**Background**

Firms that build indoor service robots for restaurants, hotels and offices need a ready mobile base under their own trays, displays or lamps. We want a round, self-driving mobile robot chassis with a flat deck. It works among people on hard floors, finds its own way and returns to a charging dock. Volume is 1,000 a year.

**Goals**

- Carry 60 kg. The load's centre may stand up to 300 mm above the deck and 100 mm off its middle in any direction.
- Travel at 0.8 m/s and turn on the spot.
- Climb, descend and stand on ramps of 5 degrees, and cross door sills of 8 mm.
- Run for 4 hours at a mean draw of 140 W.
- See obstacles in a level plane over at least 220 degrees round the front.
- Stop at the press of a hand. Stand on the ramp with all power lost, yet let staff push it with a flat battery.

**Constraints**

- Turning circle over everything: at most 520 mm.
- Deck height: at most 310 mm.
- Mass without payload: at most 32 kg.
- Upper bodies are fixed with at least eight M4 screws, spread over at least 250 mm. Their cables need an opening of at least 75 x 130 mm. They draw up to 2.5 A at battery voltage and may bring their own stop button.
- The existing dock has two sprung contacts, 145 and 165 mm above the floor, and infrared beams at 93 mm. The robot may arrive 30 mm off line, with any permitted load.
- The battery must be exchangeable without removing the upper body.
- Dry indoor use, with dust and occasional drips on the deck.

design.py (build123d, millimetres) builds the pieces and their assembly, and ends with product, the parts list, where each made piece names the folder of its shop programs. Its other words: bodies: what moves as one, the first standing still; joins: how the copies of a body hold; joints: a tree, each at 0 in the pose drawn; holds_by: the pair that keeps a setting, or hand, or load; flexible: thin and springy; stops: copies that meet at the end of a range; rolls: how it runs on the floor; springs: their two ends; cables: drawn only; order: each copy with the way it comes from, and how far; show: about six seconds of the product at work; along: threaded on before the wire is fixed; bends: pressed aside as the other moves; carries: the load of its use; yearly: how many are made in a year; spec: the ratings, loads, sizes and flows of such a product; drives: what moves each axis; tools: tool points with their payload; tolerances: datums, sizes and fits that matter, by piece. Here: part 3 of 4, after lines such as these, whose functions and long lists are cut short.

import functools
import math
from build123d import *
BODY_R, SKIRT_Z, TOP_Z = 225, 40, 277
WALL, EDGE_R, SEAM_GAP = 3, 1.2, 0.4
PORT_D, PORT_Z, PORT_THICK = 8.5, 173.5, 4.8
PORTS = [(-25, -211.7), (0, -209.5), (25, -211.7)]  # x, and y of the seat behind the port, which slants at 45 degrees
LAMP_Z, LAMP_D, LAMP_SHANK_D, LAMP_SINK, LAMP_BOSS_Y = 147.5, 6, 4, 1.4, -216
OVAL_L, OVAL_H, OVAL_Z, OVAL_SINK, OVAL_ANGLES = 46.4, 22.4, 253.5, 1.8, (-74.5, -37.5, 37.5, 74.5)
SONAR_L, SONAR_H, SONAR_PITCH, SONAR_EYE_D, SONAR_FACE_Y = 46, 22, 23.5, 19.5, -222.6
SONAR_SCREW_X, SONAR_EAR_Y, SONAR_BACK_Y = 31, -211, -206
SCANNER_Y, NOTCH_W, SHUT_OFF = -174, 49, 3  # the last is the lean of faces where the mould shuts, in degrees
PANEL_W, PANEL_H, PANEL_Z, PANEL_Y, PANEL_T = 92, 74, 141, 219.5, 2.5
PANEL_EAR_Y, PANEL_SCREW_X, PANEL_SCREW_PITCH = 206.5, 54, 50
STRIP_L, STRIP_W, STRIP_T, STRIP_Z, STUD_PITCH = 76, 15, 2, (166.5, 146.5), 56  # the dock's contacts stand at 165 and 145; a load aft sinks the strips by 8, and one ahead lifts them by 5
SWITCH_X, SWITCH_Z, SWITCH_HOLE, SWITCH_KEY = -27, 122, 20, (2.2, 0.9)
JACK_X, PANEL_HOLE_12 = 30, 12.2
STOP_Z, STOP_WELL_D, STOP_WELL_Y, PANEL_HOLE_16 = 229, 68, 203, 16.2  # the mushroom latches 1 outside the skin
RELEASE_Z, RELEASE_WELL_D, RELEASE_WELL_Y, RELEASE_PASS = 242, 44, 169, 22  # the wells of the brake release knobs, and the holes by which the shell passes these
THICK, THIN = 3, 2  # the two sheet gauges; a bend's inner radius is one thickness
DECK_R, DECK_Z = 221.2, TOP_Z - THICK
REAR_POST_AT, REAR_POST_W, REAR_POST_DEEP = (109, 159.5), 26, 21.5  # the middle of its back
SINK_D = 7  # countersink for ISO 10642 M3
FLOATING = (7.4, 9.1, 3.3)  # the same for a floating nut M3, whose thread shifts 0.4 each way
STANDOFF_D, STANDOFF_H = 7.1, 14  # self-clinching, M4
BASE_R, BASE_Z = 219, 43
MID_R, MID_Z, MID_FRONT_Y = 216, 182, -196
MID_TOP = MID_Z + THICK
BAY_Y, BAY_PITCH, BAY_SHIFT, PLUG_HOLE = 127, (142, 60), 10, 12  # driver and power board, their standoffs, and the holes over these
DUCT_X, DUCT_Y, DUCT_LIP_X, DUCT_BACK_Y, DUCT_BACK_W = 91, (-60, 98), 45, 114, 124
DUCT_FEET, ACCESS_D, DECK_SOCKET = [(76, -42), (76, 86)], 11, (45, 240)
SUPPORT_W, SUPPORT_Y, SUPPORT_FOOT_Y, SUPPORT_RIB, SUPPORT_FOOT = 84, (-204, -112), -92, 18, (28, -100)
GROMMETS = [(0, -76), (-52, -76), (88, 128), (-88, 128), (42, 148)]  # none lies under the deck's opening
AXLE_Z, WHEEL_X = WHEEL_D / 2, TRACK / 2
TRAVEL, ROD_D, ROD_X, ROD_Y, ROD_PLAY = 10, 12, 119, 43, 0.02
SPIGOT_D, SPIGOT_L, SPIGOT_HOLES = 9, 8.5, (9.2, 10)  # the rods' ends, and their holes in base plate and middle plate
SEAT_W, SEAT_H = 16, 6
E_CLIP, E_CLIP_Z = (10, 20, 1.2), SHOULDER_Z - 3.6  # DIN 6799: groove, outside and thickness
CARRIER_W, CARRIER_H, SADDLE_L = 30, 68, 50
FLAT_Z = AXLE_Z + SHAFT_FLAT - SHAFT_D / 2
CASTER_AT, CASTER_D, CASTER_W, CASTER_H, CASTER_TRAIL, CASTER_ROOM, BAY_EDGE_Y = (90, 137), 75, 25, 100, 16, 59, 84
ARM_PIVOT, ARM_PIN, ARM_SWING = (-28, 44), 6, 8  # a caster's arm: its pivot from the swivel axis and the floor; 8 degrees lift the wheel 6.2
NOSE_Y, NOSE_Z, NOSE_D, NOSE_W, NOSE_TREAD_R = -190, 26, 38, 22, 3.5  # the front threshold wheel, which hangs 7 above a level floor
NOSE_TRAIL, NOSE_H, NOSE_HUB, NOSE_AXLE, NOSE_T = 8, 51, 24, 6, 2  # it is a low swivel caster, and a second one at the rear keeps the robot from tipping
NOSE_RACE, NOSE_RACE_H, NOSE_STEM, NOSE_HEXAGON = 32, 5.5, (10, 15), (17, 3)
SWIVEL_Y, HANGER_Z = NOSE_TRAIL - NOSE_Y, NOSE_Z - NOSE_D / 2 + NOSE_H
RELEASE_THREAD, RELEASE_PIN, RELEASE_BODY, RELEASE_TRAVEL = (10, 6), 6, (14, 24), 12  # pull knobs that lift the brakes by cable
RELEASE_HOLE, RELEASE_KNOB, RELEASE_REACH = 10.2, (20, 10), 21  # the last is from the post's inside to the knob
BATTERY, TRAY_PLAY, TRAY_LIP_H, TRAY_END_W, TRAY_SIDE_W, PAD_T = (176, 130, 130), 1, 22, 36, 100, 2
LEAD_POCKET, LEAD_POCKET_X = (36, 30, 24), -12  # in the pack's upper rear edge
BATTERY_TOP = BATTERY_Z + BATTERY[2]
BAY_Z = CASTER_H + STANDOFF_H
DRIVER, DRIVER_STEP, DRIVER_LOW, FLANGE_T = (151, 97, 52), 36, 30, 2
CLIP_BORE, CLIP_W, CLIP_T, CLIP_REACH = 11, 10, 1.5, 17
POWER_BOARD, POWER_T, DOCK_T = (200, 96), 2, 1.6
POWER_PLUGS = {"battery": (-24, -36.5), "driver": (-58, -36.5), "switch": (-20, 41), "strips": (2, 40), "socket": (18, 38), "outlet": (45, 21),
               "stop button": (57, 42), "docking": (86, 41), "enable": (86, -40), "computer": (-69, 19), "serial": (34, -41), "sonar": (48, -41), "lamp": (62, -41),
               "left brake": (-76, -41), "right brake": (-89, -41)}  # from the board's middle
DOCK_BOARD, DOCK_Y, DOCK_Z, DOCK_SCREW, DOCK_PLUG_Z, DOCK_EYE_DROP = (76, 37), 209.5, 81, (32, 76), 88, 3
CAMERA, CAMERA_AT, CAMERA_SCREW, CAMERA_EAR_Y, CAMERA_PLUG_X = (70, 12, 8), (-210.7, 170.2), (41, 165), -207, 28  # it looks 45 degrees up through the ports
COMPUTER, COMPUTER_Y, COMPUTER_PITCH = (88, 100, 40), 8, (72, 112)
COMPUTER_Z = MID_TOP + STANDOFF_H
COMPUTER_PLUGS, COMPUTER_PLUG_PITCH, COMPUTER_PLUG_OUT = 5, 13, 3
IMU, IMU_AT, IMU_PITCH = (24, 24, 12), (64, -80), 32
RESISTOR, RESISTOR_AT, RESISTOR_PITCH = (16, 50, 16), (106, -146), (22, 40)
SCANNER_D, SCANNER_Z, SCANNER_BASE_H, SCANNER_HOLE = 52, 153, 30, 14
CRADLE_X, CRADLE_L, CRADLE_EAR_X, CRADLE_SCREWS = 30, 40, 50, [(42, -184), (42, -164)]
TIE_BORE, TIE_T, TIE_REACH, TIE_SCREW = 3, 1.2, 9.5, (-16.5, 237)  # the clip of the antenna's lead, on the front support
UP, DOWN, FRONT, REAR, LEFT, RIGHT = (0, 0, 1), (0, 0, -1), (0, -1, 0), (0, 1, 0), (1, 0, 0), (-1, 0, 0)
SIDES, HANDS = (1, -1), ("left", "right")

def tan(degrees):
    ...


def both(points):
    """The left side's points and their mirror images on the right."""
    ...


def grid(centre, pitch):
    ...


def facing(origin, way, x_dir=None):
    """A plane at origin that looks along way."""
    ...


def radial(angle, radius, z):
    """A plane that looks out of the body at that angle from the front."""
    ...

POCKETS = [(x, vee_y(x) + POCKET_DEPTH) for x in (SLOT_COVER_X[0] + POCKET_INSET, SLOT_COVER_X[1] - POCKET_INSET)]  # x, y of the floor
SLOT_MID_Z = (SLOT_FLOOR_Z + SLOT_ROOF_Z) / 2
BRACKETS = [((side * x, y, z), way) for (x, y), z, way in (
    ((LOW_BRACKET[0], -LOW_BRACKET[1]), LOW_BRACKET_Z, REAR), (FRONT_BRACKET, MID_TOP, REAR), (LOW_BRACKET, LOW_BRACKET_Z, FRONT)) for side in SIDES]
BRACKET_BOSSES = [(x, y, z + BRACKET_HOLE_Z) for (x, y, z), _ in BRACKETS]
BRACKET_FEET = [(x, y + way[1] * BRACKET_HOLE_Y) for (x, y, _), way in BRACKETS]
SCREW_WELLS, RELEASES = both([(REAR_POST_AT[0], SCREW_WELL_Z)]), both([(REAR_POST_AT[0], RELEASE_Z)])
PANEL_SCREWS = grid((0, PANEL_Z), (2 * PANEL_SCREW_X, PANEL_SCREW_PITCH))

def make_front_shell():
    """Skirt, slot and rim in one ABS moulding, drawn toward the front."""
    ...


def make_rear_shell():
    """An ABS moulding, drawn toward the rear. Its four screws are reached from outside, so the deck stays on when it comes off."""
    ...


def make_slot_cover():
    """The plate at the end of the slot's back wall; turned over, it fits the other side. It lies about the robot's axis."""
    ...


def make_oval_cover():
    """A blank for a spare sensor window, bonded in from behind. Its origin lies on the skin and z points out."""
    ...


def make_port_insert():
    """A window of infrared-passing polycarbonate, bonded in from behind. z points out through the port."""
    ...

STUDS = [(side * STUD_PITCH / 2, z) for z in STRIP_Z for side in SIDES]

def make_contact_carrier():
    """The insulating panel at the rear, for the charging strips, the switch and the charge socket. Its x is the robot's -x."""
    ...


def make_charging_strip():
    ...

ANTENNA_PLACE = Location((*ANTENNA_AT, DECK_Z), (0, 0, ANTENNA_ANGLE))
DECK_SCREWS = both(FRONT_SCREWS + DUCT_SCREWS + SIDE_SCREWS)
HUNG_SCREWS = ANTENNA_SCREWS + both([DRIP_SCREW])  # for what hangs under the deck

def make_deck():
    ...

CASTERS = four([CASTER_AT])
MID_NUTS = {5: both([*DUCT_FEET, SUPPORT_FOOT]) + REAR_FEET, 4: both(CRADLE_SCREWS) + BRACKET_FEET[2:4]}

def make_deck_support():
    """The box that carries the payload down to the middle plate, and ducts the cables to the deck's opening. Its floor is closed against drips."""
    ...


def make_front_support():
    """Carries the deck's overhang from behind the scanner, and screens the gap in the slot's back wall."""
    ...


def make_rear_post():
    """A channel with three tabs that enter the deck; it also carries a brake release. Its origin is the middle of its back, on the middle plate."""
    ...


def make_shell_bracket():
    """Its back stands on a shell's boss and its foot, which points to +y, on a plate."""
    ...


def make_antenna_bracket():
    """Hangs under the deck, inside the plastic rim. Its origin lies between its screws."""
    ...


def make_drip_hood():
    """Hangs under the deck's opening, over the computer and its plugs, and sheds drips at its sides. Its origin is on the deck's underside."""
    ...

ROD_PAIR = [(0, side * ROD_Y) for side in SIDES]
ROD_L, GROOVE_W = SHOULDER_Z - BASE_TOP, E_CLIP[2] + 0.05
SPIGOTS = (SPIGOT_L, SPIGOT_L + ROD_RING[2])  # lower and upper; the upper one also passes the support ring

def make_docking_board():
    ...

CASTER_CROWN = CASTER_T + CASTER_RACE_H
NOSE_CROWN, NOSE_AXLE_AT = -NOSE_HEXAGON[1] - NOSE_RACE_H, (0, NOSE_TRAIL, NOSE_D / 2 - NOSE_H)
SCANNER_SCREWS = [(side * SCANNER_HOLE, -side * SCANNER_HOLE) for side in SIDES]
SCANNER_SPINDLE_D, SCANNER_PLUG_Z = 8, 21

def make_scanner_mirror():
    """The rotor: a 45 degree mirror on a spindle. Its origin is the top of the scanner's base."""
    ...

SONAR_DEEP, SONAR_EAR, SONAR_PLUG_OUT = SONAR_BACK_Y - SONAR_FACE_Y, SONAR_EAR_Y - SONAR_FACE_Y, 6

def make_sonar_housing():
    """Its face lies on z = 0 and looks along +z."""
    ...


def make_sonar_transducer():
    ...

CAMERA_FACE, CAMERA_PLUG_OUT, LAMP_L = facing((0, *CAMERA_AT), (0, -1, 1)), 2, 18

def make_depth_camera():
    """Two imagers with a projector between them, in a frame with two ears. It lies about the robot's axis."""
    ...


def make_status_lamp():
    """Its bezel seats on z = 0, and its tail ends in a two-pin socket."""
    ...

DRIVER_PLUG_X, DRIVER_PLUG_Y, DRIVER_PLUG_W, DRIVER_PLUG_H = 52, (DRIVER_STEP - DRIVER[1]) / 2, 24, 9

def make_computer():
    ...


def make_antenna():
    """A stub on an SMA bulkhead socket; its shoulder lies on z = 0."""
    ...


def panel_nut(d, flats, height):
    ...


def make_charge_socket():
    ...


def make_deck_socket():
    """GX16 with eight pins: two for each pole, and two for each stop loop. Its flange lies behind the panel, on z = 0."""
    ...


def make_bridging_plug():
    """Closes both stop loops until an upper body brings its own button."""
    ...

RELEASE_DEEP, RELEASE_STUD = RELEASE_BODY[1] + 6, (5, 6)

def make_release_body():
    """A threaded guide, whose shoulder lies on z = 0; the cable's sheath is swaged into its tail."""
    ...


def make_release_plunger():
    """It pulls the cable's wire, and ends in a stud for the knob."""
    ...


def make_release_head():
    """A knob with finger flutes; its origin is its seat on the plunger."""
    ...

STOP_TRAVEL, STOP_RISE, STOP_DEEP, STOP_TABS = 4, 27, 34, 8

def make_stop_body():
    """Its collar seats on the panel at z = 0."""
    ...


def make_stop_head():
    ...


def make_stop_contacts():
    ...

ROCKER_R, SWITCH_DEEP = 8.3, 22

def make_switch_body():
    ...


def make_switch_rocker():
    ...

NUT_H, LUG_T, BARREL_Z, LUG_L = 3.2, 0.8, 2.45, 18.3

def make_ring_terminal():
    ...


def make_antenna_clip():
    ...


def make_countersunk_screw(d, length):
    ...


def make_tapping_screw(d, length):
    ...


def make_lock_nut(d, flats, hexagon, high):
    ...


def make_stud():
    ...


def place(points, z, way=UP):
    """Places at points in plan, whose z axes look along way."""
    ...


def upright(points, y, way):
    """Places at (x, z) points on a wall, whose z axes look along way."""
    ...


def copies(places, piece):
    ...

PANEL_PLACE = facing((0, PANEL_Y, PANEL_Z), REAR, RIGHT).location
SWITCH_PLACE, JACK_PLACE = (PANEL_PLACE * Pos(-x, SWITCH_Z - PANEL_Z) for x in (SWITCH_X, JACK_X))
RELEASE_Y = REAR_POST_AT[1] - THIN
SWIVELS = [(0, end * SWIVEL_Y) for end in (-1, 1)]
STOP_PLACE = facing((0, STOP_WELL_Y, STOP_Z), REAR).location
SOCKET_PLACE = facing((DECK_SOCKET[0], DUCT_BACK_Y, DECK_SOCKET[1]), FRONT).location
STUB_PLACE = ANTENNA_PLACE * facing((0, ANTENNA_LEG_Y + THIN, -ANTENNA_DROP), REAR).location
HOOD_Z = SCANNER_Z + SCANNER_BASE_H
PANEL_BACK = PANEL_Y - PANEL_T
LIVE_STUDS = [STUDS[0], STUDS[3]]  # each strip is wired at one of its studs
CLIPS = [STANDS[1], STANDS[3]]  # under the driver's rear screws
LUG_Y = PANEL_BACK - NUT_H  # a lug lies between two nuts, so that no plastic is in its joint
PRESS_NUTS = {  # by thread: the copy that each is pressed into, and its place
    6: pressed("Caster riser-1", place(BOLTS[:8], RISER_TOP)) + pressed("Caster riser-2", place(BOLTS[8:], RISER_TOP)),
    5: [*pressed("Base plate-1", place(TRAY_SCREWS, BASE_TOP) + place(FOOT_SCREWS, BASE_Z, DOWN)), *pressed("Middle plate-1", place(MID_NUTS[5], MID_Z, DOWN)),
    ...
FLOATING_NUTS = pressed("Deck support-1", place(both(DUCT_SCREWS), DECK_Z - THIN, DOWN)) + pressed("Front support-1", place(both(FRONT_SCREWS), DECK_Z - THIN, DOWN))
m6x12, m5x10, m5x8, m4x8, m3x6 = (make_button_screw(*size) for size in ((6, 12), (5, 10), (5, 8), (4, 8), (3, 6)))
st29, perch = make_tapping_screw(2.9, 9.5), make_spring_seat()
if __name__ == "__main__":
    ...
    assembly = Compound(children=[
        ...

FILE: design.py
        Pos(0, SCANNER_Y, HOOD_Z) * make_scanner_mirror(),  # Laser scanner mirror-1
        *copies(place([(x, y + SCANNER_Y) for x, y in SCANNER_SCREWS], SCANNER_Z - THIN, DOWN), m3x6),  # Foot screw
        *copies(place(both(CRADLE_SCREWS), MID_TOP + THIN), m4x8),  # Cradle screw
        Pos(0, 0, MID_TOP) * make_deck_support(),  # Deck support-1
        Pos(0, 0, MID_TOP) * make_front_support(),  # Front support-1
        *copies(place(both([REAR_POST_AT]), MID_TOP), make_rear_post()),  # Rear post
        *copies(place(MID_NUTS[5], MID_TOP + THIN), m5x8),  # Support screw
        *copies(upright(RELEASES, RELEASE_Y, REAR), make_release_body()),  # Brake release button
        *copies(upright(RELEASES, RELEASE_Y, REAR), make_release_plunger()),  # Brake release plunger
        *copies(upright(RELEASES, RELEASE_Y + RELEASE_REACH, REAR), make_release_head()),  # Brake release head
        *copies(upright(RELEASES, REAR_POST_AT[1], REAR), panel_nut(RELEASE_THREAD[0], 14, 3)),  # Brake release nut
        facing((TIE_SCREW[0], SUPPORT_Y[1], TIE_SCREW[1]), REAR, RIGHT).location * make_antenna_clip(),  # Antenna clip-1
        *copies(upright([TIE_SCREW], SUPPORT_Y[1] + 2 * TIE_T, REAR), m4x8),  # Clip screw
        Pos(0, COMPUTER_Y, COMPUTER_Z) * make_computer(),  # Computer-1
        SOCKET_PLACE * make_deck_socket(),  # Deck socket-1
        SOCKET_PLACE * Pos(0, 0, THIN) * panel_nut(16, 18, 2),  # Deck socket nut-1
        SOCKET_PLACE * make_bridging_plug(),  # Bridging plug-1
        Location() * make_front_shell(),  # Front shell-1
        Location() * make_rear_shell(),  # Rear shell-1
        *copies([Location(foot, (0, 0, 90 - 90 * way[1])) for foot, way in BRACKETS], make_shell_bracket()),  # Shell bracket
        *copies([facing(p, way).offset(THIN).location for p, (_, way) in zip(BRACKET_BOSSES, BRACKETS)], make_tapping_screw(3.5, 9.5)),  # Boss screw
        *copies([facing((x, y, z), DOWN).location if z < BASE_Z else Pos(x, y, z + THIN) for (x, y), ((_, _, z), _) in zip(BRACKET_FEET, BRACKETS)], m4x8),  # Shell screw
        *copies(upright(SCREW_WELLS, REAR_POST_AT[1] + WALL, REAR), m4x8),  # Well screw
        *copies([radial(angle, BODY_R, OVAL_Z).location for angle in OVAL_ANGLES], make_oval_cover()),  # Oval cover
        *copies(place(PORTS, PORT_Z, FRONT), make_port_insert()),  # Port insert
        Location() * make_depth_camera(),  # Depth camera-1
        *copies(upright(both([CAMERA_SCREW]), CAMERA_EAR_Y + FLANGE_T, REAR), st29),  # Camera screw
        facing((0, LAMP_SINK - BODY_R, LAMP_Z), FRONT).location * make_status_lamp(),  # Status lamp-1
        facing((0, SONAR_FACE_Y, OVAL_Z), FRONT).location * make_sonar_housing(),  # Sonar housing-1
        *copies(upright(both([(SONAR_PITCH / 2, OVAL_Z)]), SONAR_FACE_Y, FRONT), make_sonar_transducer()),  # Sonar transducer
        *copies(upright(both([(SONAR_SCREW_X, OVAL_Z)]), SONAR_EAR_Y + FLANGE_T, REAR), st29),  # Sonar screw
        facing((0, DOCK_Y, DOCK_Z), REAR, RIGHT).location * make_docking_board(),  # Docking board-1
        *copies(upright(both([DOCK_SCREW]), DOCK_Y, FRONT), st29),  # Docking board screw
        *copies([Location((0, 0, SLOT_MID_Z), (0, angle, 0)) for angle in (0, 180)], make_slot_cover()),  # Slot cover
        *copies(place(both(POCKETS), SLOT_MID_Z, FRONT), st29),  # Slot cover screw
        PANEL_PLACE * make_contact_carrier(),  # Contact carrier-1
        *copies(upright(PANEL_SCREWS, PANEL_EAR_Y - PANEL_T, FRONT), st29),  # Carrier screw
        *copies(upright([(0, z) for z in STRIP_Z], PANEL_Y, REAR), make_charging_strip()),  # Charging strip
        *copies(upright(STUDS, PANEL_Y + STRIP_T, FRONT), make_stud()),  # Strip stud
        *copies(upright(STUDS, PANEL_BACK, FRONT), panel_nut(4, 7, NUT_H)),  # Stud nut
        *copies([facing((x, LUG_Y, z), FRONT, (-x, 0, 0)).location for x, z in LIVE_STUDS], make_ring_terminal()),  # Ring terminal
        *copies([facing((x, LUG_Y - LUG_T * ((x, z) in LIVE_STUDS), z), FRONT).location for x, z in STUDS], make_lock_nut(4, 7, NUT_H, 5)),  # Strip nut
        SWITCH_PLACE * make_switch_body(),  # Power switch-1
        SWITCH_PLACE * make_switch_rocker(),  # Power switch rocker-1
        JACK_PLACE * make_charge_socket(),  # Charge socket-1
        JACK_PLACE * Pos(0, 0, -PANEL_T - 2) * panel_nut(12, 14, 2),  # Charge socket nut-1
        STOP_PLACE * make_stop_body(),  # Emergency stop button-1
        STOP_PLACE * make_stop_head(),  # Emergency stop head-1
        STOP_PLACE * Pos(0, 0, -WALL - 4) * panel_nut(16, 19, 4),  # Emergency stop nut-1
        STOP_PLACE * make_stop_contacts(),  # Emergency stop contacts-1
        Pos(0, 0, DECK_Z) * make_deck(),  # Deck-1
        *copies(place(DECK_SCREWS + HUNG_SCREWS, TOP_Z - SINK_D / 2 + 1.12 * 3), make_countersunk_screw(3, 8)),  # Deck screw
        ANTENNA_PLACE * make_antenna_bracket(),  # Antenna bracket-1
        Pos(0, 0, DECK_Z) * make_drip_hood(),  # Drip hood-1
        STUB_PLACE * make_antenna(),  # Antenna-1
        STUB_PLACE * Pos(0, 0, -THIN - 2) * panel_nut(6.34, 8, 2),  # Antenna nut-1
    ])


# ======== Cables


def lead(d, colour, *corners, sprung=None, bend=4):
    """A cable that follows corners, with bends of that many diameters' radius where there is room. A motor's cable starts on its suspension."""
    corners = [Vector(corner) for corner in corners]
    runs = [b - a for a, b in zip(corners, corners[1:])]
    turns = [0, *(tan(a.get_angle(b) / 2) for a, b in zip(runs, runs[1:])), 0]
    room = [0.97 * run.length / (a + b) for run, a, b in zip(runs, turns, turns[1:])]
    points = [(corners[0], runs[0])]
    for k, corner in enumerate(corners[1:-1]):
        back = turns[k + 1] * min(bend * d, room[k], room[k + 1])
        points += [(corner - runs[k].normalized() * back, runs[k]), (corner + runs[k + 1].normalized() * back, runs[k + 1])]
    points.append((corners[-1], runs[-1]))
    return {"d": d, "finish": f"{colour} rubber",
            "through": [[sprung if sprung and k < 3 else "frame", [round(v, 2) for v in at], [round(v, 3) for v in way.normalized()]] for k, (at, way) in enumerate(points)]}


def plug(name, z, dx=0, dy=0):
    """A corner over a plug of the power board."""
    return (POWER_PLUGS[name][0] + dx, BAY_Y + POWER_PLUGS[name][1] + dy, z)


def stand(name, z, dx=0, dy=0):
    """A cable's first run, straight up from a plug of the power board."""
    return plug(name, BAY_Z + POWER_T, dx, dy), plug(name, z, dx, dy)


def slack(name, dx):
    """A service loop over the power board, long enough to draw the rear shell off before unplugging it."""
    x = plug(name, 0, dx)[0]
    return (*stand(name, LOOP_Z[0], dx), (x, LOOP_FRONT, LOOP_Z[0]), (x, LOOP_FRONT, LOOP_Z[1]))

def computer_plug(k, end):
    return ((k - (COMPUTER_PLUGS - 1) / 2) * COMPUTER_PLUG_PITCH, COMPUTER_Y + end * (COMPUTER[1] / 2 + COMPUTER_PLUG_OUT), PORT_LEVEL)


def rise(grommet, dx, dy, z0, z1):
    """A run through a grommet of the middle plate, beside its axis."""
    return [(grommet[0] + dx, grommet[1] + dy, z) for z in (z0, z1)]


def duct(x, z):
    """A run forward through the deck support, beside the computer. It comes in by the gap between side and back."""
    return (x, DUCT_Y[1] + 4, z), (x, DUCT_Y[0] + 20, z)


def to_computer(k, dx, dy):
    """From under the middle plate, up through the front grommet to a plug in the computer's front."""
    return *rise(FORE, dx, dy, LANE_Z, MID_TOP + 8), (computer_plug(k, -1)[0], FORE[1] + 4, PORT_LEVEL), computer_plug(k, -1)


# The ways that cables take. Only a motor's own release cable passes the window that it lifts out by
POLES = ((1, "red"), (-1, "black"))
LANE_Z, DUCT_Z, ROOF_Z, PORT_LEVEL = 171, 203, 247, COMPUTER_Z + COMPUTER[2] / 2  # over the driver, in the duct, over the slot, and the computer's plugs
TERMINAL_X, TERMINAL_Y, TERMINAL_Z = DRIVER_PLUG_X + DRIVER_PLUG_W / 2, DRIVER_PLUG_Y - BAY_Y, BAY_Z + DRIVER_LOW + DRIVER_PLUG_H / 2
TERMINAL_TOP, LOOP_FRONT, LOOP_Y, LOOP_Z = TERMINAL_Z + DRIVER_PLUG_H / 2, 122, 187, (141, 166)
LEAD_X, CLIP_X, CLIP_Y, CLIP_Z = 100.5, CLIPS[0][0] + CLIP_REACH, CLIPS[0][1], BAY_Z + FLANGE_T + CLIP_T + CLIP_BORE / 2
BRAKE_LEAD_X, BRAKE_LEAD_Y, BRAKE_LEAD_Z = 95.5, 72, 138
BOWDEN_X, BOWDEN_Y = 95.4, -2
FORE, FORE_RIGHT, AFT_LEFT, AFT_RIGHT, AFT = GROMMETS
RESISTOR_END, RESISTOR_Z = RESISTOR[1] / 2 + 8, MID_Z - RESISTOR[2] / 2
POCKET_WALL_Y, POCKET_MID_Z = BATTERY[1] / 2 - LEAD_POCKET[1], BATTERY_TOP - LEAD_POCKET[2] / 2
DOCK_LEAD_Y, DOCK_LEAD = DOCK_Y + DOCK_T + 2, (80, 201)
CAMERA_SOCKET = (CAMERA_FACE.location * Pos(CAMERA_PLUG_X, 0, -CAMERA[2] - CAMERA_PLUG_OUT)).position
CAMERA_BEND = CAMERA_SOCKET - CAMERA_FACE.z_dir * 7
STUB_END, STUB_WAY = (STUB_PLACE * Pos(0, 0, -10)).position, -STUB_PLACE.z_axis.direction
TIE_X, TIE_Y = TIE_SCREW[0] - TIE_REACH, SUPPORT_Y[1] + TIE_T + TIE_BORE / 2

CABLES = [
    # The battery's leads, out of their pocket; and power board to motor driver
    *[lead(4, colour, *stand("battery", POCKET_MID_Z, dy=3.6 * k), (LEAD_POCKET_X + 8 * k, POCKET_WALL_Y + 15, POCKET_MID_Z), (LEAD_POCKET_X + 8 * k, POCKET_WALL_Y, POCKET_MID_Z)) for k, colour in POLES],
    *[lead(4, colour, *stand("driver", 155, dy=3.6 * k), *rise(AFT_RIGHT, 2.5 * k, -3, 155, DUCT_Z), *duct(2.5 * k - 72, DUCT_Z), *rise(FORE_RIGHT, 3 * k, 0, DUCT_Z, LANE_Z + 1),
           (3 * k - DRIVER_PLUG_X, TERMINAL_Y - 5, LANE_Z + 1), (3 * k - DRIVER_PLUG_X, TERMINAL_Y - 5, TERMINAL_TOP)) for k, colour in POLES],
    # Each hub motor's phases, and its Hall sensors and encoder, which flex between the shaft and the clip; and its brake's coil and release switch
    *[lead(d, colour, (side * LEAD_X, y, FLAT_Z), (side * LEAD_X, y, z), (side * CLIP_X, CLIP_Y + CLIP_W, z), (side * CLIP_X, CLIP_Y - bend, z),
           (side * CLIP_X, end, TERMINAL_Z), (side * TERMINAL_X, end, TERMINAL_Z), sprung=f"{hand} suspension")
      for hand, side in zip(HANDS, SIDES) for d, colour, y, z, bend, end in ((6, "black", -3.5, CLIP_Z - 2.4, 15, TERMINAL_Y - 1), (4, "grey", 3.5, CLIP_Z + 3, 12, TERMINAL_Y + 11))],
    *[lead(3, "orange", (side * BRAKE_LEAD_X, 3.5, FLAT_Z), (side * BRAKE_LEAD_X, 3.5, CLIP_Z), (side * BRAKE_LEAD_X, BRAKE_LEAD_Y, BRAKE_LEAD_Z),
           *[(POWER_PLUGS["left brake"][0] + 25, BRAKE_LEAD_Y, BRAKE_LEAD_Z + 14)] * (side > 0), *stand(f"{hand} brake", BRAKE_LEAD_Z + 14)[::-1], sprung=f"{hand} suspension") for hand, side in zip(HANDS, SIDES)],
    # Each brake's release: a Bowden cable from the shaft to its knob
    *[lead(4, "black", (side * BOWDEN_X, BOWDEN_Y, FLAT_Z), (side * BOWDEN_X, BOWDEN_Y, RELEASE_Z), (x, DUCT_Y[1] + 10, z), (x, RELEASE_Y - RELEASE_DEEP, z), sprung=f"{hand} suspension", bend=12)
      for hand, side, (x, z) in zip(HANDS, SIDES, RELEASES)],
    # Brake resistor
    lead(2.5, "white", (RESISTOR_AT[0], RESISTOR_AT[1] - RESISTOR_END, RESISTOR_Z), (RESISTOR_AT[0], -LOOP_Y - 2, RESISTOR_Z), (DRIVER_PLUG_X + 24, -LOOP_Y - 2, RESISTOR_Z),
         (DRIVER_PLUG_X + 6, TERMINAL_Y - 13, RESISTOR_Z), (DRIVER_PLUG_X + 6, TERMINAL_Y - 13, TERMINAL_TOP)),
    lead(2.5, "white", (RESISTOR_AT[0], RESISTOR_AT[1] + RESISTOR_END, RESISTOR_Z), (RESISTOR_AT[0], -103, RESISTOR_Z), (84, -103, RESISTOR_Z), (84, TERMINAL_Y + 4, RESISTOR_Z),
         (DRIVER_PLUG_X + 6, TERMINAL_Y + 4, RESISTOR_Z), (DRIVER_PLUG_X + 6, TERMINAL_Y + 4, TERMINAL_TOP)),
    # Both contacts of the stop button to the power board, and its relay to the driver's enable input
    *[lead(1.8, "yellow", *stand("stop button", 158, dx=u / 2 + v / 4), *rise(AFT, -5, u / 2 + v / 4, 158, ROOF_Z + 15), (-AFT[0], y, ROOF_Z + 15), (-AFT[0], y, STOP_Z + v),
           (u, y, STOP_Z + v), (u, STOP_WELL_Y - STOP_DEEP, STOP_Z + v)) for u, v, y in ((u, v, AFT[1] + u / 2 + v / 4) for u, v in grid((0, 0), (STOP_TABS, STOP_TABS)))],
    lead(3, "yellow", *stand("enable", 150), *rise(AFT_LEFT, 4, -3, 150, DUCT_Z), *duct(75, DUCT_Z), (40, DUCT_Y[0], DUCT_Z - 8), *rise(FORE, 5, 2, DUCT_Z - 4, LANE_Z),
         (DRIVER_PLUG_X - 6, TERMINAL_Y + 10, LANE_Z), (DRIVER_PLUG_X - 6, TERMINAL_Y + 10, TERMINAL_TOP)),
    # Rear shell: charging strips, power switch, charge socket and docking board
    *[lead(3, colour, *slack("strips", -2.5 * k), (0, LUG_Y - BARREL_Z, z), (k * (STUD_PITCH / 2 - LUG_L), LUG_Y - BARREL_Z, z)) for (k, colour), z in zip(POLES, STRIP_Z)],
    *[lead(2.5, "red", *slack("switch", 2 * k), (SWITCH_X + 2 * k, LOOP_Y, LOOP_Z[1]), (SWITCH_X + 2 * k, LOOP_Y, SWITCH_Z + 3.5 * k), (SWITCH_X + 2 * k, PANEL_Y - SWITCH_DEEP, SWITCH_Z + 3.5 * k)) for k in SIDES],
    *[lead(2.5, colour, *slack("socket", 2 * k), (JACK_X + 2 * k, LOOP_Y, LOOP_Z[1]), (JACK_X + 2 * k, LOOP_Y, SWITCH_Z), (JACK_X + 2 * k, PANEL_Y - 19, SWITCH_Z)) for k, colour in POLES],
    lead(3.5, "grey", *stand("docking", LOOP_Z[0]), *[(CLIP_X + 20, LOOP_FRONT - 10, z) for z in LOOP_Z], (*DOCK_LEAD, LOOP_Z[1]), (*DOCK_LEAD, DOCK_PLUG_Z),
         (DOCK_BOARD[0] / 2 + 16, DOCK_LEAD_Y, DOCK_PLUG_Z), (DOCK_BOARD[0] / 2, DOCK_LEAD_Y, DOCK_PLUG_Z)),
    # Supply and both stop loops for the upper body
    lead(7, "black", *stand("outlet", DECK_SOCKET[1]), (DECK_SOCKET[0], DUCT_BACK_Y + 12, DECK_SOCKET[1])),
    # Power board to computer: 12 V and serial
    lead(4.5, "black", *stand("computer", 145), *rise(AFT_RIGHT, 0, 3.5, 163, PORT_LEVEL), (-72, DUCT_Y[1] + 4, PORT_LEVEL), (computer_plug(0, 1)[0], 80, PORT_LEVEL), computer_plug(0, 1)),
    lead(3.5, "grey", *stand("serial", 160), *rise(AFT_LEFT, -3, 3, 160, PORT_LEVEL), (72, DUCT_Y[1] + 4, PORT_LEVEL), (computer_plug(4, 1)[0], 80, PORT_LEVEL), computer_plug(4, 1)),
    # Front shell: sonar, status lamp and depth camera, each with a service loop, so that they are plugged in while the shell is held off
    lead(3.5, "grey", *stand("sonar", 155), *rise(AFT_LEFT, 2, 4, 155, ROOF_Z), *duct(72, ROOF_Z), (72, -140, ROOF_Z), (-95, -140, ROOF_Z), (-95, -168, ROOF_Z),
         (0, -180, OVAL_Z - 2), (0, SONAR_BACK_Y + SONAR_PLUG_OUT, OVAL_Z)),
    lead(2, "blue", *stand("lamp", 146), *rise(AFT_LEFT, -1, -4, 146, DUCT_Z), *duct(70, DUCT_Z), (38, DUCT_Y[0] + 3, DUCT_Z - 8), *rise(FORE, 1, 5.5, DUCT_Z - 4, LANE_Z - 2),
         (-37, -140, LANE_Z - 2), (-37, -181, LANE_Z - 2), (-37, -181, 125), (-37, -207, 122), (42, -207, 122), (42, -193, 143), (0, -193, LAMP_Z - 2), (0, LAMP_SINK + LAMP_L - BODY_R, LAMP_Z)),
    lead(3.5, "black", CAMERA_SOCKET, CAMERA_BEND, (CAMERA_PLUG_X, CAMERA_BEND.Y, 112), (-45, CAMERA_BEND.Y, 112), (-45, -189, 136), (37, -186, 136), (37, -186, LANE_Z + 4),
         (37, -138, LANE_Z + 4), *to_computer(3, 3.5, -3.5)),
    # To the computer: the driver's CAN bus, the scanner and the inertial unit
    lead(3.5, "blue", (9 - DRIVER_PLUG_X, TERMINAL_Y + 10, TERMINAL_TOP), (9 - DRIVER_PLUG_X, TERMINAL_Y + 10, LANE_Z + 2), *to_computer(1, -5, 0)),
    lead(3.5, "black", (0, SCANNER_Y + SCANNER_D / 2 + 4, SCANNER_Z + SCANNER_PLUG_Z), *to_computer(2, -1, -3)),
    lead(3, "black", (*IMU_AT, MID_TOP + IMU[2]), (*IMU_AT, PORT_LEVEL), (computer_plug(4, -1)[0], FORE[1] + 8, PORT_LEVEL), computer_plug(4, -1)),
    # The antenna's lead runs over the slot's roof and through its clip. It is too short to reach a tyre, and is plugged in from the open rear once the deck is on
    lead(2.8, "black", STUB_END, STUB_END + STUB_WAY * ((TIE_Y - STUB_END.Y) / STUB_WAY.Y), (TIE_X, TIE_Y, STUB_END.Z), (TIE_X, TIE_Y, PORT_LEVEL), computer_plug(0, -1)),
]


# ======== Product

NUTS = [(f"{name}-{n}", *seat) for name, seats in (*[(f"Press nut M{d}", seats) for d, seats in PRESS_NUTS.items()], ("Floating nut", FLOATING_NUTS)) for n, seat in enumerate(seats, 1)]


def made(name, material, finish, **more):
    return {name: {"folder": name.lower().replace(" ", "_"), "material": material, "finish": finish, **more}}


def unit(bought, parts):
    """The parts of one bought unit: name, material, finish, grams and any threads."""
    return {name: {"bought": bought, "material": material, "finish": finish, "grams": grams, **({"threads": threads} if threads else {})} for name, material, finish, grams, *threads in parts}


def thread(male, d, pitch, z0, z1, at=(0, 0)):
    return {"male": male, "d": d, "pitch": pitch, "from": [*at, z0], "to": [*at, z1]}


def standard(bought, *names, finish="zinc steel"):
    return {name: {"bought": bought, "finish": finish} for name in names}


def of(name, *numbers):
    return [f"{name}-{n}" for n in numbers]


def run(name, first, last):
    return of(name, *range(first, last + 1))


def put(names, way=UP, travel=30):
    return {"put": [names] if isinstance(names, str) else names, "from": list(way), "travel": travel}


def nuts(host):
    """The steps that press a piece's nuts in, each along its own axis."""
    ways = {}
    for name, copy, spot in NUTS:
        if copy == host:
            ways.setdefault(tuple(round(v) for v in spot.z_axis.direction), []).append(name)
    return [put(names, way) for way, names in ways.items()]


def with_nuts(host):
    return [{"put": [host]}, *nuts(host)]


def hinge(name, on, at, axis, **more):
    return {"name": name, "type": "hinge", "on": on, "moves": name, "at": list(at), "axis": list(axis), **more}


CORNERS, ENDS = ("front left", "front right", "rear left", "rear right"), ("front", "rear")
HUB_WHEELS = [[f"Hub motor rotor-{k}", f"Hub motor cover-{k}", f"Tyre-{k}", *of("Hub motor bearing", 2 * k - 1, 2 * k)] for k in (1, 2)]
SPRUNG = [[f"Motor bracket-{k}", f"Clamp cap-{k}", f"Hub motor stator-{k}", f"Hub motor brake-{k}", *run("Clamp screw", 4 * k - 3, 4 * k),
           *of("Ball bush", *range(k, 9, 2)), *of("Bush spacer", k, k + 2), *of("Spring seat", k, k + 2)] for k in (1, 2)]


def riser_steps(k):
    casters = [[*[f"Caster {part}-{n}" for part in ("plate", "fork", "arm", "wheel")], *of("Caster spring", 2 * n - 1, 2 * n)] for n in (2 * k - 1, 2 * k)]
    threshold = [{"put": [f"Threshold bracket-{k}"]}, put([f"Threshold {part}-{k}" for part in ("stem", "fork", "wheel")], DOWN), put(f"Stem nut-{k}", UP, 50)]
    return [*with_nuts(f"Caster riser-{k}"), put(run("Standoff", 4 * k - 3, 4 * k), DOWN), put(run("Short post", 4 * k - 3, 4 * k)), put(run("Post screw", 4 * k - 3, 4 * k), DOWN),
            *[put(caster, DOWN, 110) for caster in casters], put(run("Caster screw", 8 * k - 7, 8 * k), DOWN, 100),
            {"group": f"threshold {k}", "steps": threshold}, put(f"@threshold {k}", DOWN, 110), put(run("Bracket screw", 4 * k - 3, 4 * k), DOWN, 100)]


def drive_steps(k):
    return [{"put": [f"Motor bracket-{k}"]}, put(of("Ball bush", k, k + 2), UP, 80), put(of("Bush spacer", k, k + 2), UP, 50), put(of("Ball bush", k + 4, k + 6), UP, 40),
            put([f"Hub motor stator-{k}", f"Hub motor brake-{k}", *HUB_WHEELS[k - 1]], UP, 80), put(f"Clamp cap-{k}", UP, 50), put(run("Clamp screw", 4 * k - 3, 4 * k), UP, 70)]


def side_steps(k):
    side = SIDES[k - 1]
    return [*with_nuts(f"Side post-{k}"), put(f"Side cover-{k}", (side, 0, 0)), put(of("Side cover screw", 2 * k - 1, 2 * k), (-side, 0, 0))]


# Rods, long posts and side posts stand in a jig while the base plate is screwed to them; the rest of the frame is then built from above.
# The ball bushes are greased. Each spring is pushed down 18 by hand, with the wheels hanging, and caught by its E-clip: the middle plate drops on unloaded, over the rods' spigots.
# The rods' screws are tightened to 7 N m after each motor bracket has been run up and down. The supports and rear posts are tightened under a template of the deck's holes.
# Silicone fills the slits round the rear posts' tabs once the deck is screwed on.
# The clamp screws take 5 N m, and the stems' nuts 25. Machine screws take medium-strength thread lock; the well screws, which touch ABS, a dry nylon patch.
# In service, with the robot on a stand: the rear shell opens the fuses and the battery's plug, and the battery is then lowered on its tray. The casters unscrew from below.
# The deck opens the computer and the hole plugs over the power board's screws; the board leaves rearward once the two posts behind it are unscrewed.
# With the front shell off too, driver and scanner come out, and a hub motor once its upper rod seat and its brake release are off.
ORDER = [
    *with_nuts("Base plate-1"),
    put(run("Guide rod", 1, 4)), put(run("Long post", 1, 2)),
    {"group": "left side", "steps": side_steps(1)}, put("@left side"),
    {"group": "right side", "steps": side_steps(2)}, put("@right side"),
    put(run("Rod seat", 1, 2), DOWN), put(run("Rod screw", 1, 4) + run("Post screw", 9, 10) + run("Side post screw", 1, 4), DOWN),
    {"group": "front casters", "steps": riser_steps(1)},
    {"group": "rear casters", "steps": riser_steps(2)},
    put("@front casters", UP, 200), put("@rear casters", UP, 200), put(run("Riser screw", 1, 8), UP, 150),
    put(run("Stop washer", 1, 4), UP, 150),
    {"group": "left drive", "steps": drive_steps(1)}, put("@left drive", UP, 280),
    {"group": "right drive", "steps": drive_steps(2)}, put("@right drive", UP, 280),
    put(run("Spring seat", 1, 4), UP, 80), put(run("Spring aid", 1, 4), UP, 80), put(run("Spring", 1, 4), UP, 80), put(run("Spring seat", 5, 8), UP, 40),
    put(of("E-clip", 1, 3), RIGHT), put(of("E-clip", 2, 4), LEFT), put(run("Support ring", 1, 4)),
    put(["Motor driver-1", "Power board-1"], UP, 80), put(run("Cable clip", 1, 2), UP, 80), put(run("Standoff screw", 1, 8), UP, 80),
    {"group": "middle floor", "steps": [
        *with_nuts("Middle plate-1"), put(run("Grommet", 1, len(GROMMETS)) + run("Hole plug", 1, 8)),
        put("Brake resistor-1", DOWN), put(run("Resistor screw", 1, 2), DOWN), put("Inertial unit-1"), put(run("Inertial unit screw", 1, 2))]},
    put("@middle floor", UP, 120), put(run("Rod seat", 3, 4)), put(run("Post screw", 11, 20) + run("Rod screw", 5, 8)),
    {"group": "scanner", "steps": [{"put": ["Scanner bracket-1"]}, put([f"Laser scanner {part}-1" for part in ("base", "window", "mirror")], UP, 50), put(run("Foot screw", 1, 2), DOWN)]},
    put("@scanner", UP, 60), put(run("Cradle screw", 1, 4), UP, 60),
    {"group": "duct", "steps": [*with_nuts("Deck support-1"), put(run("Standoff", 9, 12), DOWN), put("Deck socket-1", REAR), put("Deck socket nut-1", FRONT), put("Bridging plug-1", FRONT)]},
    put("@duct", UP, 100),
    *[step for host in ("Front support-1", *run("Rear post", 1, 2)) for step in ({"group": host.lower(), "steps": with_nuts(host)}, put(f"@{host.lower()}", UP, 100))],
    put(run("Support screw", 1, 8), UP, 110), put("Antenna clip-1", REAR, 20), put("Clip screw-1", REAR, 20),
    *[put([f"Brake release button-{k}", f"Brake release plunger-{k}"], FRONT, 55) for k in (1, 2)], put(run("Brake release nut", 1, 2), REAR, 40), put(run("Brake release head", 1, 2), REAR),
    put("Computer-1", UP, 100), put(run("Standoff screw", 9, 12), UP, 100),
    {"group": "front", "steps": [
        {"put": ["Front shell-1"]},
        *[put(f"Oval cover-{k + 1}", tuple(-radial(angle, 1, 0).z_dir), 20) for k, angle in enumerate(OVAL_ANGLES)],
        put(run("Port insert", 1, 3), REAR, 20), put("Status lamp-1", FRONT),
        put(["Sonar housing-1", *run("Sonar transducer", 1, 2)], REAR, 120), put(run("Sonar screw", 1, 2), REAR, 120),
        put("Depth camera-1", REAR, 100), put(run("Camera screw", 1, 2), REAR, 100),
        put(run("Shell bracket", 1, 4), REAR), put(run("Boss screw", 1, 4), REAR)]},
    put("@front", FRONT, 240), put(run("Shell screw", 3, 4), UP, 100),
    put(run("Slot cover", 1, 2), FRONT, 130), put(run("Slot cover screw", 1, 4), FRONT, 130),
    {"group": "deck", "steps": [*with_nuts("Deck-1"), {"group": "antenna", "steps": with_nuts("Antenna bracket-1")}, put("@antenna", DOWN), put(run("Deck screw", 13, 14)),
                                {"group": "drip hood", "steps": with_nuts("Drip hood-1")}, put("@drip hood", DOWN), put(run("Deck screw", 15, 16)),
                                put("Antenna-1", tuple(STUB_PLACE.z_axis.direction)), put("Antenna nut-1", tuple(-STUB_PLACE.z_axis.direction), 20)]},
    put("@deck", UP, 60), put(run("Deck screw", 1, 12)),
    {"group": "battery", "steps": [{"put": ["Battery tray-1"]}, put("Battery pad-1"), put("Battery-1"), {"put": run("Battery strap", 1, 2), "in_place": "wound"}]},
    put("@battery", DOWN, 180), put(run("Tray screw", 1, 4) + run("Shell screw", 1, 2), DOWN),
    {"group": "panel", "steps": [
        {"put": ["Contact carrier-1"]},
        *[step for k in (1, 2) for step in ({"group": f"strip {k}", "steps": [{"put": [f"Charging strip-{k}"]}, put(of("Strip stud", 2 * k - 1, 2 * k), REAR)]}, put(f"@strip {k}", REAR))],
        put(run("Stud nut", 1, 4), FRONT), put(run("Ring terminal", 1, 2), FRONT), put(run("Strip nut", 1, 4), FRONT),
        put(["Power switch-1", "Power switch rocker-1"], REAR), put("Charge socket-1", REAR), put("Charge socket nut-1", FRONT)]},
    {"group": "rear", "steps": [
        {"put": ["Rear shell-1"]}, put("@panel", FRONT, 50), put(run("Carrier screw", 1, 4), FRONT), put("Docking board-1", FRONT), put(run("Docking board screw", 1, 2), FRONT),
        put(["Emergency stop button-1", "Emergency stop head-1"], REAR, 50), put("Emergency stop nut-1", FRONT), put("Emergency stop contacts-1", FRONT),
        put(run("Shell bracket", 5, 6), FRONT), put(run("Boss screw", 5, 6), FRONT)]},
    put("@rear", REAR, 240), put(run("Well screw", 1, 2), REAR, 60), put(run("Shell screw", 5, 6), DOWN),
]

STEEL, STRONG, BLACK, WHITE = "mild steel S235", "structural steel S355", "black paint", "white plastic"

product = {
    "name": "Round mobile robot chassis",
    "yearly": 1000,
    "pieces": {
        **made("Base plate", STRONG, "zinc steel"),
        **made("Front shell", "ABS", WHITE), **made("Rear shell", "ABS", WHITE), **made("Side cover", "ABS", WHITE),
        **made("Slot cover", "ABS", WHITE), **made("Oval cover", "ABS", WHITE), **made("Port insert", "PC", "black plastic"),
        **made("Contact carrier", "PC-ABS V0", "dark grey plastic"), **made("Charging strip", "brass C260", "nickel"),
        **made("Deck", STEEL, "white paint"), **made("Deck support", STEEL, BLACK), **made("Front support", STEEL, BLACK),
        **made("Rear post", STEEL, "dark grey paint"), **made("Side post", STEEL, "zinc steel"), **made("Caster riser", STRONG, "zinc steel"),
        **made("Threshold bracket", STRONG, BLACK), **made("Shell bracket", STRONG, "zinc steel"), **made("Antenna bracket", STEEL, "zinc steel"),
        **made("Middle plate", "aluminium 5052-H32", "black anodised aluminium"), **made("Scanner bracket", "aluminium 5052-H32", "black anodised aluminium"),
        **made("Drip hood", "aluminium 5052-H32", "black anodised aluminium"),
        **made("Battery tray", STEEL, "zinc steel"), **made("Battery pad", "foam", "black foam"),
        **made("Short post", "aluminium 6061-T6", "aluminium"), **made("Long post", "aluminium 6061-T6", "aluminium"),
        **made("Rod seat", "aluminium 6061-T6", "aluminium"), **made("Motor bracket", "aluminium 6061-T6", "aluminium"), **made("Clamp cap", "aluminium 6061-T6", "aluminium"),
        **made("Guide rod", "hardened shaft steel", "steel"), **made("Spring aid", "rubber NR", "black rubber"),
        **made("Spring", "spring steel", "blackened steel"), **made("Spring seat", "acetal (POM)", WHITE), **made("Stop washer", "rubber NR", "black rubber"),
        **made("Power board", "FR4", "green"), **made("Docking board", "FR4", "green"),
        **unit("brushless hub motor 165 x 45, 24 V 280 W, 10 N m, with Hall sensors, 4096 line encoder and spring-applied brake 6 N m, 24 V 8 W, with cable release and its switch", [
            ("Hub motor stator", "steel", "steel", 1250), ("Hub motor rotor", "aluminium", BLACK, 820), ("Hub motor cover", "aluminium", BLACK, 160),
            ("Hub motor brake", "steel", "steel", 300), ("Hub motor bearing", "steel", "steel", 40), ("Tyre", "rubber", "black rubber", 440)]),
        **unit("linear ball bush 12 x 21 x 30, standard, 410 N", [("Ball bush", "bearing steel", "steel", 32)]),
        **unit("nylon spacer sleeve 13 x 20 x 6", [("Bush spacer", "PA6", WHITE, 1.2)]),
        **unit("sprung swivel castor, top plate 77 x 67, 75 x 25 crowned polyurethane, 16 trail, 14 N/mm over 6 mm, 75 kg", [
            ("Caster plate", "zinc steel", "zinc steel", 150), ("Caster fork", "zinc steel", "zinc steel", 140), ("Caster arm", "zinc steel", "zinc steel", 70),
            ("Caster spring", "spring steel", "blackened steel", 10), ("Caster wheel", "rubber", "dark grey rubber", 87)]),
        **unit("low swivel castor, stem M10 x 15, 38 x 22 polyurethane, 8 trail, 70 kg", [
            ("Threshold stem", "zinc steel", "zinc steel", 30, thread(True, NOSE_STEM[0], 1.5, 0, NOSE_STEM[1])), ("Threshold fork", "zinc steel", BLACK, 45), ("Threshold wheel", "rubber", "black rubber", 25)]),
        **unit("support ring 9 x 15 x 1.2, hardened spring steel, DIN 988", [("Support ring", "spring steel", "blackened steel", 1)]),
        **unit("laser scanner, time of flight, 25 m, 270 degrees, 5 V 2 W", [
            ("Laser scanner base", "aluminium", "black plastic", 110, *[thread(False, 3, 0.5, 0, 7, at) for at in SCANNER_SCREWS]),
            ("Laser scanner window", "PC", "black plastic", 20), ("Laser scanner mirror", "PC", "chrome", 20)]),
        **unit("ultrasonic distance sensor, twin element, 5 V 0.1 W", [("Sonar housing", "ABS", "black plastic", 12), ("Sonar transducer", "aluminium", "#303030 plastic", 4)]),
        **unit("structured-light depth camera module, 0.2 to 4 m, USB 5 V 2 W", [("Depth camera", "aluminium", BLACK, 22)]),
        **unit("LiFePO4 battery pack 25.6 V 27 Ah, with protection board, 30 A fuse and thermistor", [("Battery", "PVC", "#1f62c4 plastic", 6000)]),
        "Battery strap": {"bought": "hook-and-loop strap 25 x 750", "material": "fabric", "finish": "dark grey fabric", "grams": 15, "flexible": True},
        **unit("two-channel brushless motor driver, 15 to 60 V, 20 A a channel, CAN and enable input", [("Motor driver", "aluminium", "#27408b paint", 520)]),
        **unit("aluminium-housed braking resistor 10 ohm 50 W", [("Brake resistor", "aluminium", "gold", 32)]),
        **unit("fanless navigation computer 12 V 25 W", [("Computer", "aluminium", BLACK, 480)]),
        **unit("inertial unit, six axes, USB 5 V 0.3 W", [("Inertial unit", "aluminium", "red paint", 18)]),
        **unit("Wi-Fi stub antenna on an SMA bulkhead socket", [("Antenna", "TPE", "black plastic", 7, thread(True, 6.34, 0.706, -10, 0)), ("Antenna nut", "brass", "gold", 0.4, thread(False, 6.34, 0.706, 0, 2))]),
        **unit("GX16 rear-mounted panel socket, 8 solder pins, 4 A", [("Deck socket", "zinc", "nickel", 12, thread(True, 16, 1, 0, 11.5)), ("Deck socket nut", "brass", "nickel", 1.4, thread(False, 16, 1, 0, 2))]),
        **unit("GX16 plug, 8 pins, with two wire links and a blind cap", [("Bridging plug", "zinc", "nickel", 18, thread(False, 16, 1, 5.5, 11.5))]),
        **unit("DC barrel socket, panel 5.5 x 2.5, M12, 48 V 10 A", [("Charge socket", "brass", "nickel", 8, thread(True, 12, 1, -14, 0)), ("Charge socket nut", "brass", "nickel", 1, thread(False, 12, 1, 0, 2))]),
        **unit("snap-in on-off rocker switch, 23 mm round bezel, 10 A", [("Power switch", "pa6", "black plastic", 4.1), ("Power switch rocker", "pc", "black plastic", 1.6)]),
        **unit("latching emergency stop switch for a 16 mm hole, 30 mm mushroom, two NC contacts, 5 A", [
            ("Emergency stop button", "pa6", "yellow plastic", 5, thread(True, 16, 1, -9.5, -0.5)), ("Emergency stop head", "pa6", "red plastic", 6),
            ("Emergency stop nut", "pa6", "grey plastic", 1.5, thread(False, 16, 1, 0, 4)), ("Emergency stop contacts", "pa6", "grey plastic", 5)]),
        **unit("pull-knob Bowden control for a 10 mm hole, 12 mm stroke, quarter-turn lock, 150 N", [
            ("Brake release button", "steel", "blackened steel", 14, thread(True, RELEASE_THREAD[0], 1, 0, RELEASE_THREAD[1])),
            ("Brake release plunger", "stainless steel", "steel", 10, thread(True, RELEASE_STUD[0], 0.8, RELEASE_REACH, RELEASE_REACH + RELEASE_STUD[1])),
            ("Brake release head", "pa6", "red plastic", 3, thread(False, RELEASE_STUD[0], 0.8, 0, RELEASE_STUD[1] + 2)),
            ("Brake release nut", "brass", "nickel", 2, thread(False, RELEASE_THREAD[0], 1, 0, 3))]),
        **unit("panel indicator LED for a 4 mm hole, with resistor, 3.3 V 5 mA", [("Status lamp", "PC", "light grey plastic", 0.4)]),
        **unit("tinned ring lug for an M4 stud, crimped on 1.5 mm2", [("Ring terminal", "copper, tinned", "tin", 0.8)]),
        **unit("rubber-lined steel P-clip, bore 11, for M4", [("Cable clip", "zinc steel", "zinc steel", 4)]),
        **unit("moulded nylon P-clip, bore 3, for M4", [("Antenna clip", "PA6", "black plastic", 0.5)]),
        **unit("nylon snap bushing for a 20 mm hole in 3 mm plate, bore 17", [("Grommet", "PA6", "black plastic", 1)]),
        **unit("nylon snap-in hole plug for a 12 mm hole in 3 mm plate", [("Hole plug", "PA6", "black plastic", 0.6)]),
        **unit("flanged button head screw, ISO 7380-2, M6 x 12", [("Rod screw", "steel", "zinc steel", 4.5, thread(True, 6, 1, -12, 0))]),
        **unit("floating self-clinching nut M3", [("Floating nut", "steel", "zinc steel", 1.2, thread(False, 3, 0.5, -0.9, FLOATING[2]))]),
        **standard(f"DIN6799 {E_CLIP[0]}", "E-clip", finish="blackened steel"),
        **standard("ISO7380 M6x12", "Post screw"), **standard("ISO7380 M6x10", "Caster screw"), **standard("ISO4762 M6x25", "Clamp screw"),
        **standard("ISO7380 M5x10", "Bracket screw"), **standard("ISO7380 M5x8", "Riser screw", "Support screw", "Tray screw"),
        **standard("ISO7040 M10", "Stem nut"),
        **standard("ISO7380 M4x8", "Standoff screw", "Side post screw", "Cradle screw", "Shell screw", "Well screw", "Clip screw"),
        **standard("ISO7380 M3x6", "Resistor screw", "Inertial unit screw", "Foot screw"), **standard("ISO10642 M3x8", "Deck screw"),
        **standard("TAPPING 2.9x9.5", "Side cover screw", "Sonar screw", "Camera screw", "Docking board screw", "Slot cover screw", "Carrier screw"), **standard("TAPPING 3.5x9.5", "Boss screw"),
        **{f"Press nut M{d}": {"bought": f"CLINCH M{d}", "finish": "zinc steel"} for d in PRESS_NUTS},
        **standard(f"STANDOFF M4x{STANDOFF_H}", "Standoff"), **standard("STUD M4x16", "Strip stud", finish="nickel"), **standard("ISO4032 M4", "Stud nut"), **standard("ISO10511 M4", "Strip nut"),
    },
    "tolerances": {
        "Guide rod": {"general": "ISO 2768-mK", "datums": [[(ROD_D - ROD_PLAY) / 2, 0, ROD_L / 2], [(ROD_D + SPIGOT_D) / 4, 0, 0]], "features": [
            {"at": [(SPIGOT_D - ROD_PLAY) / 2, 0, z], "size": "js7", "position": 0.04} for z in (-SPIGOTS[0] / 2, ROD_L + SPIGOTS[1] / 2)]},
        **{name: {"general": "ISO 2768-mK", "datums": [[0, 0, 0], [0, ROD_Y, high / 2], [0, -ROD_Y, high / 2]], "features": [{"at": [x, y, high / 2], "size": "H7", "position": 0.02} for x, y in ROD_PAIR]}
           for name, high in (("Motor bracket", CARRIER_H), ("Rod seat", SEAT_H))},
    },
    "bodies": {
        "frame": ["Base plate-1"],
        **{f"{hand} suspension": parts for hand, parts in zip(HANDS, SPRUNG)},
        **{f"{hand} wheel": parts for hand, parts in zip(HANDS, HUB_WHEELS)},
        **{f"{corner} swivel": [f"Caster fork-{k}", *of("Caster spring", 2 * k - 1, 2 * k)] for k, corner in enumerate(CORNERS, 1)},
        **{f"{corner} arm": [f"Caster arm-{k + 1}"] for k, corner in enumerate(CORNERS)},
        **{f"{corner} caster": [f"Caster wheel-{k + 1}"] for k, corner in enumerate(CORNERS)},
        **{f"{end} threshold swivel": [f"Threshold fork-{k}"] for k, end in enumerate(ENDS, 1)},
        **{f"{end} threshold wheel": [f"Threshold wheel-{k}"] for k, end in enumerate(ENDS, 1)},
        "scan": ["Laser scanner mirror-1"], "stop button": ["Emergency stop head-1"], "rocker": ["Power switch rocker-1"],
        **{f"{hand} brake release": [f"Brake release plunger-{k}", f"Brake release head-{k}"] for k, hand in enumerate(HANDS, 1)},
    },
    "joins": [
        *[[nut, host, "press"] for nut, host, _ in NUTS],
        *[[f"Standoff-{n}", ("Caster riser-1", "Caster riser-2", "Deck support-1")[(n - 1) // 4], "press"] for n in range(1, 13)],
        *[[f"{ring}-{n}", f"Guide rod-{n}", "press"] for ring in ("Stop washer", "Spring aid") for n in range(1, 5)],
        *[[f"E-clip-{n}", f"Guide rod-{n}", "snap"] for n in range(1, 5)],
        *[[f"Strip stud-{n}", f"Charging strip-{(n + 1) // 2}", "press"] for n in range(1, 5)],
        *[[cover, "Front shell-1", "glue"] for cover in run("Oval cover", 1, 4) + run("Port insert", 1, 3) + ["Status lamp-1"]],  # solvent cement
        ["Battery pad-1", "Battery tray-1", "glue"],  # self-adhesive
        *[[strap, held, "tie"] for strap in run("Battery strap", 1, 2) for held in ("Battery-1", "Battery tray-1")],
        *[[grommet, "Middle plate-1", "snap"] for grommet in run("Grommet", 1, len(GROMMETS)) + run("Hole plug", 1, 8)],
        ["Power switch-1", "Contact carrier-1", "snap"],
    ],
    "joints": [
        *[{"name": f"{hand} suspension", "type": "slide", "on": "frame", "moves": f"{hand} suspension", "at": [side * ROD_X, 0, AXLE_Z], "axis": list(UP), "range": [-TRAVEL, TRAVEL]} for hand, side in zip(HANDS, SIDES)],
        *[hinge(f"{hand} wheel", f"{hand} suspension", (side * WHEEL_X, 0, AXLE_Z), LEFT) for hand, side in zip(HANDS, SIDES)],
        *[hinge(f"{corner} swivel", "frame", (x, y, CASTER_H - CASTER_CROWN), UP) for corner, (x, y) in zip(CORNERS, CASTERS)],
        *[hinge(f"{corner} arm", f"{corner} swivel", (x, y + ARM_PIVOT[0], ARM_PIVOT[1]), LEFT, range=[0, ARM_SWING]) for corner, (x, y) in zip(CORNERS, CASTERS)],
        *[hinge(f"{corner} caster", f"{corner} arm", (x, y + CASTER_TRAIL, CASTER_D / 2), LEFT) for corner, (x, y) in zip(CORNERS, CASTERS)],
        *[hinge(f"{end} threshold swivel", "frame", (x, y, HANGER_Z + NOSE_CROWN), UP) for end, (x, y) in zip(ENDS, SWIVELS)],
        *[hinge(f"{end} threshold wheel", f"{end} threshold swivel", (x, y + NOSE_TRAIL, NOSE_Z), LEFT) for end, (x, y) in zip(ENDS, SWIVELS)],
        hinge("scan", "frame", (0, SCANNER_Y, HOOD_Z), UP),  # turned by the scanner's own motor
        hinge("rocker", "frame", SWITCH_PLACE.position, LEFT, range=[0, 20], holds_by=["Power switch rocker-1", "Power switch-1"]),
        {"name": "stop button", "type": "slide", "on": "frame", "moves": "stop button", "at": list(STOP_PLACE.position), "axis": list(FRONT), "range": [0, STOP_TRAVEL],
         "holds_by": ["Emergency stop head-1", "Emergency stop button-1"]},
        # Pulled with 50 N, a knob lifts its wheel's brake with no power at all, and a quarter turn locks it out; only its stroke is a joint
        *[{"name": f"{hand} brake release", "type": "slide", "on": "frame", "moves": f"{hand} brake release", "at": [x, RELEASE_Y, z], "axis": list(REAR), "range": [0, RELEASE_TRAVEL],
           "holds_by": [f"Brake release plunger-{k}", f"Brake release button-{k}"]} for k, (hand, (x, z)) in enumerate(zip(HANDS, RELEASES), 1)],
    ],
